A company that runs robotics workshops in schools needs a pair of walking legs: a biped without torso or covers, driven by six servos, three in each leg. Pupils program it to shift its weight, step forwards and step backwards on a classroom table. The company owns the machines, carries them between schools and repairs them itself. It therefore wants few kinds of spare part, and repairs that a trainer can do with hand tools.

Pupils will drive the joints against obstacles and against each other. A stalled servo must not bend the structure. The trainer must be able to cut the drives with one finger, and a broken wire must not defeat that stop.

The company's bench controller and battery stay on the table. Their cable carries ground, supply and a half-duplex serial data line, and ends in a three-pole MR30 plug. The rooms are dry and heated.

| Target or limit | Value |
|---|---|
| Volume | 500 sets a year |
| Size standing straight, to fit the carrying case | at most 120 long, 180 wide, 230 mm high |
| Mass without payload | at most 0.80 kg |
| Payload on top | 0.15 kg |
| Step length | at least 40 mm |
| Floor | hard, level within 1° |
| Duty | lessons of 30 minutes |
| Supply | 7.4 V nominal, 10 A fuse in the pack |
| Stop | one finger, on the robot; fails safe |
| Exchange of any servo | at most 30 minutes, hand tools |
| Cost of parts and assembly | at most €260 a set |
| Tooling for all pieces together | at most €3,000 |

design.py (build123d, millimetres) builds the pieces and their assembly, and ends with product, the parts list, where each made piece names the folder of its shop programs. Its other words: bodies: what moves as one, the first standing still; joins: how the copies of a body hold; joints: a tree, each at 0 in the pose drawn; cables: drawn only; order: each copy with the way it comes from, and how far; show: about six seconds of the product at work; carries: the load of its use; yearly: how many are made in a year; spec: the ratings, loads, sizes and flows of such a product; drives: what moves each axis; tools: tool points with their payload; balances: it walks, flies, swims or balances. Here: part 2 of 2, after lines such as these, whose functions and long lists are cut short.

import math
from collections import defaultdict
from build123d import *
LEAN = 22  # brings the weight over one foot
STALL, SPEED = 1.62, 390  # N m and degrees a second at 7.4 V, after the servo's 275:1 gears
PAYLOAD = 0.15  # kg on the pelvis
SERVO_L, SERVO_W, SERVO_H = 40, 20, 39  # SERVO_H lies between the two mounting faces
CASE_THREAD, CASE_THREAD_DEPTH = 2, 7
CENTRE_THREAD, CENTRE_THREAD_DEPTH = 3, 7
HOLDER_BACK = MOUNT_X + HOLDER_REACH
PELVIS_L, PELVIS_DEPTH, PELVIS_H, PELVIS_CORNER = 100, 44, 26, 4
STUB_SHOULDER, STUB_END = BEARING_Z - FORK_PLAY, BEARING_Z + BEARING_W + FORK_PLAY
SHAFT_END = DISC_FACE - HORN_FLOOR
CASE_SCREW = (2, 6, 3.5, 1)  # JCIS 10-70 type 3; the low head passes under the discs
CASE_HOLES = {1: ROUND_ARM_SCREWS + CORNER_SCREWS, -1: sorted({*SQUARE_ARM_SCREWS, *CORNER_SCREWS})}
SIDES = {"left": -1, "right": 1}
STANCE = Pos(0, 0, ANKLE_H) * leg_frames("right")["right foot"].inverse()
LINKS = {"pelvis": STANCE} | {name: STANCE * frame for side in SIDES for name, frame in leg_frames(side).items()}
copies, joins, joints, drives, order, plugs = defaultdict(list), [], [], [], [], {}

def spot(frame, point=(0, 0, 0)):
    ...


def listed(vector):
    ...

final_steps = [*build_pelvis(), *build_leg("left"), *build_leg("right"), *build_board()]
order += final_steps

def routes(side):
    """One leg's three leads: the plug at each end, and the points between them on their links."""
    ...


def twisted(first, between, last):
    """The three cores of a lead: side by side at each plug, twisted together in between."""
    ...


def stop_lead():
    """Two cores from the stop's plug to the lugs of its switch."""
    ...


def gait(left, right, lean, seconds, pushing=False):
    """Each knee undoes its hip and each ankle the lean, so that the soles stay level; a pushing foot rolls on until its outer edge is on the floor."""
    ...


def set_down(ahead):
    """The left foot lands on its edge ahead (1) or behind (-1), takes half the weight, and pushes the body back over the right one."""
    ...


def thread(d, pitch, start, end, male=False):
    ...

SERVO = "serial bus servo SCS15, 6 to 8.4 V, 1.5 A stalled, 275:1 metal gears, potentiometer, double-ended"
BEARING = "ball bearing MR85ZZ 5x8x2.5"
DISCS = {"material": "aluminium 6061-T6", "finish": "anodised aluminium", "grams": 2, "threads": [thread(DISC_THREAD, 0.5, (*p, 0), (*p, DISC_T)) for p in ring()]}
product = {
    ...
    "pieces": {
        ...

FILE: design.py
        "Servo case": {"bought": SERVO, "material": "PA6-GF30", "finish": "black plastic", "grams": 53, "threads": [
            thread(CENTRE_THREAD, 0.5, (0, 0, -STUB_END), (0, 0, CENTRE_THREAD_DEPTH - STUB_END)),
            *[thread(CASE_THREAD, 0.4, (*p, up * SERVO_H / 2), (*p, up * (SERVO_H / 2 - CASE_THREAD_DEPTH))) for up, holes in CASE_HOLES.items() for p in holes]]},
        "Servo output": {"bought": SERVO, "material": "steel", "finish": "steel", "grams": 3,
                         "threads": [thread(CENTRE_THREAD, 0.5, (0, 0, SHAFT_END), (0, 0, SHAFT_END - CENTRE_THREAD_DEPTH))]},
        "Horn": {"bought": "25T aluminium disc horn 20 mm, 4 x M3 on a 14 mm circle", **DISCS},
        "Idler": {"bought": "aluminium idler disc 20 mm with an 8 mm seat, 4 x M3 on a 14 mm circle", **DISCS},
        "Bearing inner ring": {"bought": BEARING, "material": "bearing steel 100Cr6", "finish": "steel", "grams": 0.15},
        "Bearing outer ring": {"bought": BEARING, "material": "bearing steel 100Cr6", "finish": "steel", "grams": 0.25},
        "Disc screw": {"bought": "ISO7045 M3x5", "finish": "nickel"},
        "Case screw": {"bought": "pan head screw JCIS 10-70 type 3 M2x6, cross recess", "material": "steel", "finish": "nickel", "grams": 0.2,
                       "threads": [thread(CASE_THREAD, 0.4, (0, 0, 0), (0, 0, -CASE_SCREW[1]), male=True)]},
        "Centre screw": {"bought": "ISO7045 M3x6", "finish": "blackened steel"},
        "Bracket screw": {"bought": "ISO7380 M3x8", "finish": "nickel"},
        "Foot screw": {"bought": "ISO10642 M2.5x6", "finish": "nickel"},
        "Bracket nut": {"bought": "ISO4032 M3", "finish": "nickel"},
        "Foot nut": {"bought": "ISO4032 M2.5", "finish": "nickel"},
        "Clinch nut": {"bought": "CLINCH M3", "finish": "zinc steel"},
        "Dowel": {"bought": "ISO2338 2x4", "finish": "steel"},
        "Plug": {"bought": "keyed plug Molex 5264-03 of a servo lead", "material": "PA6", "finish": "white plastic", "grams": 0.4},
        "Leg socket": {"bought": "keyed socket Molex 5268-03A", "material": "PA6", "finish": "#ece6d2 plastic", "grams": 0.4},
        "Knee socket": {"bought": "keyed socket Molex 5267-03A", "material": "PA6", "finish": "#ece6d2 plastic", "grams": 0.4},
        "Stop plug": {"bought": "keyed plug Molex 5264-02", "material": "PA6", "finish": "white plastic", "grams": 0.3},
        "Stop socket": {"bought": "keyed socket Molex 5268-02A", "material": "PA6", "finish": "#ece6d2 plastic", "grams": 0.3},
        "Stop switch": {"bought": "snap-in rocker switch KCD11, on-off, 3 A, red rocker in a black body", "material": "PA6", "finish": "black plastic", "grams": 2},
        "Inlet": {"bought": "keyed connector Amass MR30PW-M, 15 A", "material": "PA6", "finish": "#dcc492 plastic", "grams": 1.5},
        "Lead tie": {"bought": "tie wire 0.5 mm", "material": "copper", "finish": "copper", "grams": 0.1},
    },
    "bodies": {link: [f"{piece}-{k}" for piece, places in copies.items() for k, (on, _) in enumerate(places, 1) if on == link] for link in reversed(LINKS)},
    "joins": joins,
    "joints": joints[:2:-1] + joints[:3],
    "drives": drives,
    "balances": True,
    "tools": [{"on": "Pelvis-1", "at": listed(spot(STANCE, (0, 0, HOLDER_BACK + PELVIS_H))), "payload_kg": PAYLOAD}],
    # Supply: one rail, 7.4 V from the bench controller's 7.2 V 2300 mAh pack, which has a 10 A fuse at its terminal; 9 A with all six servos stalled.
    # The controller's cable is tied to the roof's middle holes and ends at the board's 15 A inlet: ground, the half-duplex TTL data line, and supply,
    # so that the two poles lie 7 mm apart. Fuse F1 (10 A) comes first, then a 35 A high-side MOSFET, then a 3 A fuse for each socket, against a shorted lead.
    # Stop: the rocker on the roof reaches socket J6 by two cores and holds the MOSFET's gate down; off, unplugged or with a broken core, it cuts all drives.
    # Left hip: F2, J2. Right hip: F3, J3. Each has a lead of its own and takes 1.5 A stalled.
    # Left knee and ankle: F4, J4. Right knee and ankle: F5, J5. Each pair takes 3 A stalled, the rating of the plugs; a knee's two sockets are in parallel.
    # A freshly charged pack's 8.4 V gives no more: with 0.33 ohm in pack, cable, fuses and contacts, 8.4 / (2.47 + 0.33) = 3 A.
    # Each motor has its driver, potentiometer, and voltage and heat sensing in its servo. There are no brakes.
    # A leg's three leads: board to hip, board to knee, knee to ankle; each has three 22 AWG cores, for ground, supply and data.
    # The knee's lead is tied on the axes of hip and knee; all leads stay outside the forks' sweep over the whole ranges.
    "cables": [core for side in SIDES for route in routes(side) for core in twisted(*route)] + stop_lead(),
    "order": order,
    "show": [*set_down(1), gait(45, -10, LEAN, 0.5), gait(-45, 20, LEAN, 1), *set_down(-1), {"move": {joint["name"]: 0 for joint in joints}, "seconds": 1.3}],
    "carries": [{"on": ["Pelvis-1"], "newtons": round(PAYLOAD * 9.81, 1)}],
    "spec": {"grams": 690, "volts": 7.4, "loads": [{"joint": joint["name"], "newton_metres": STALL} for joint in joints]},
}
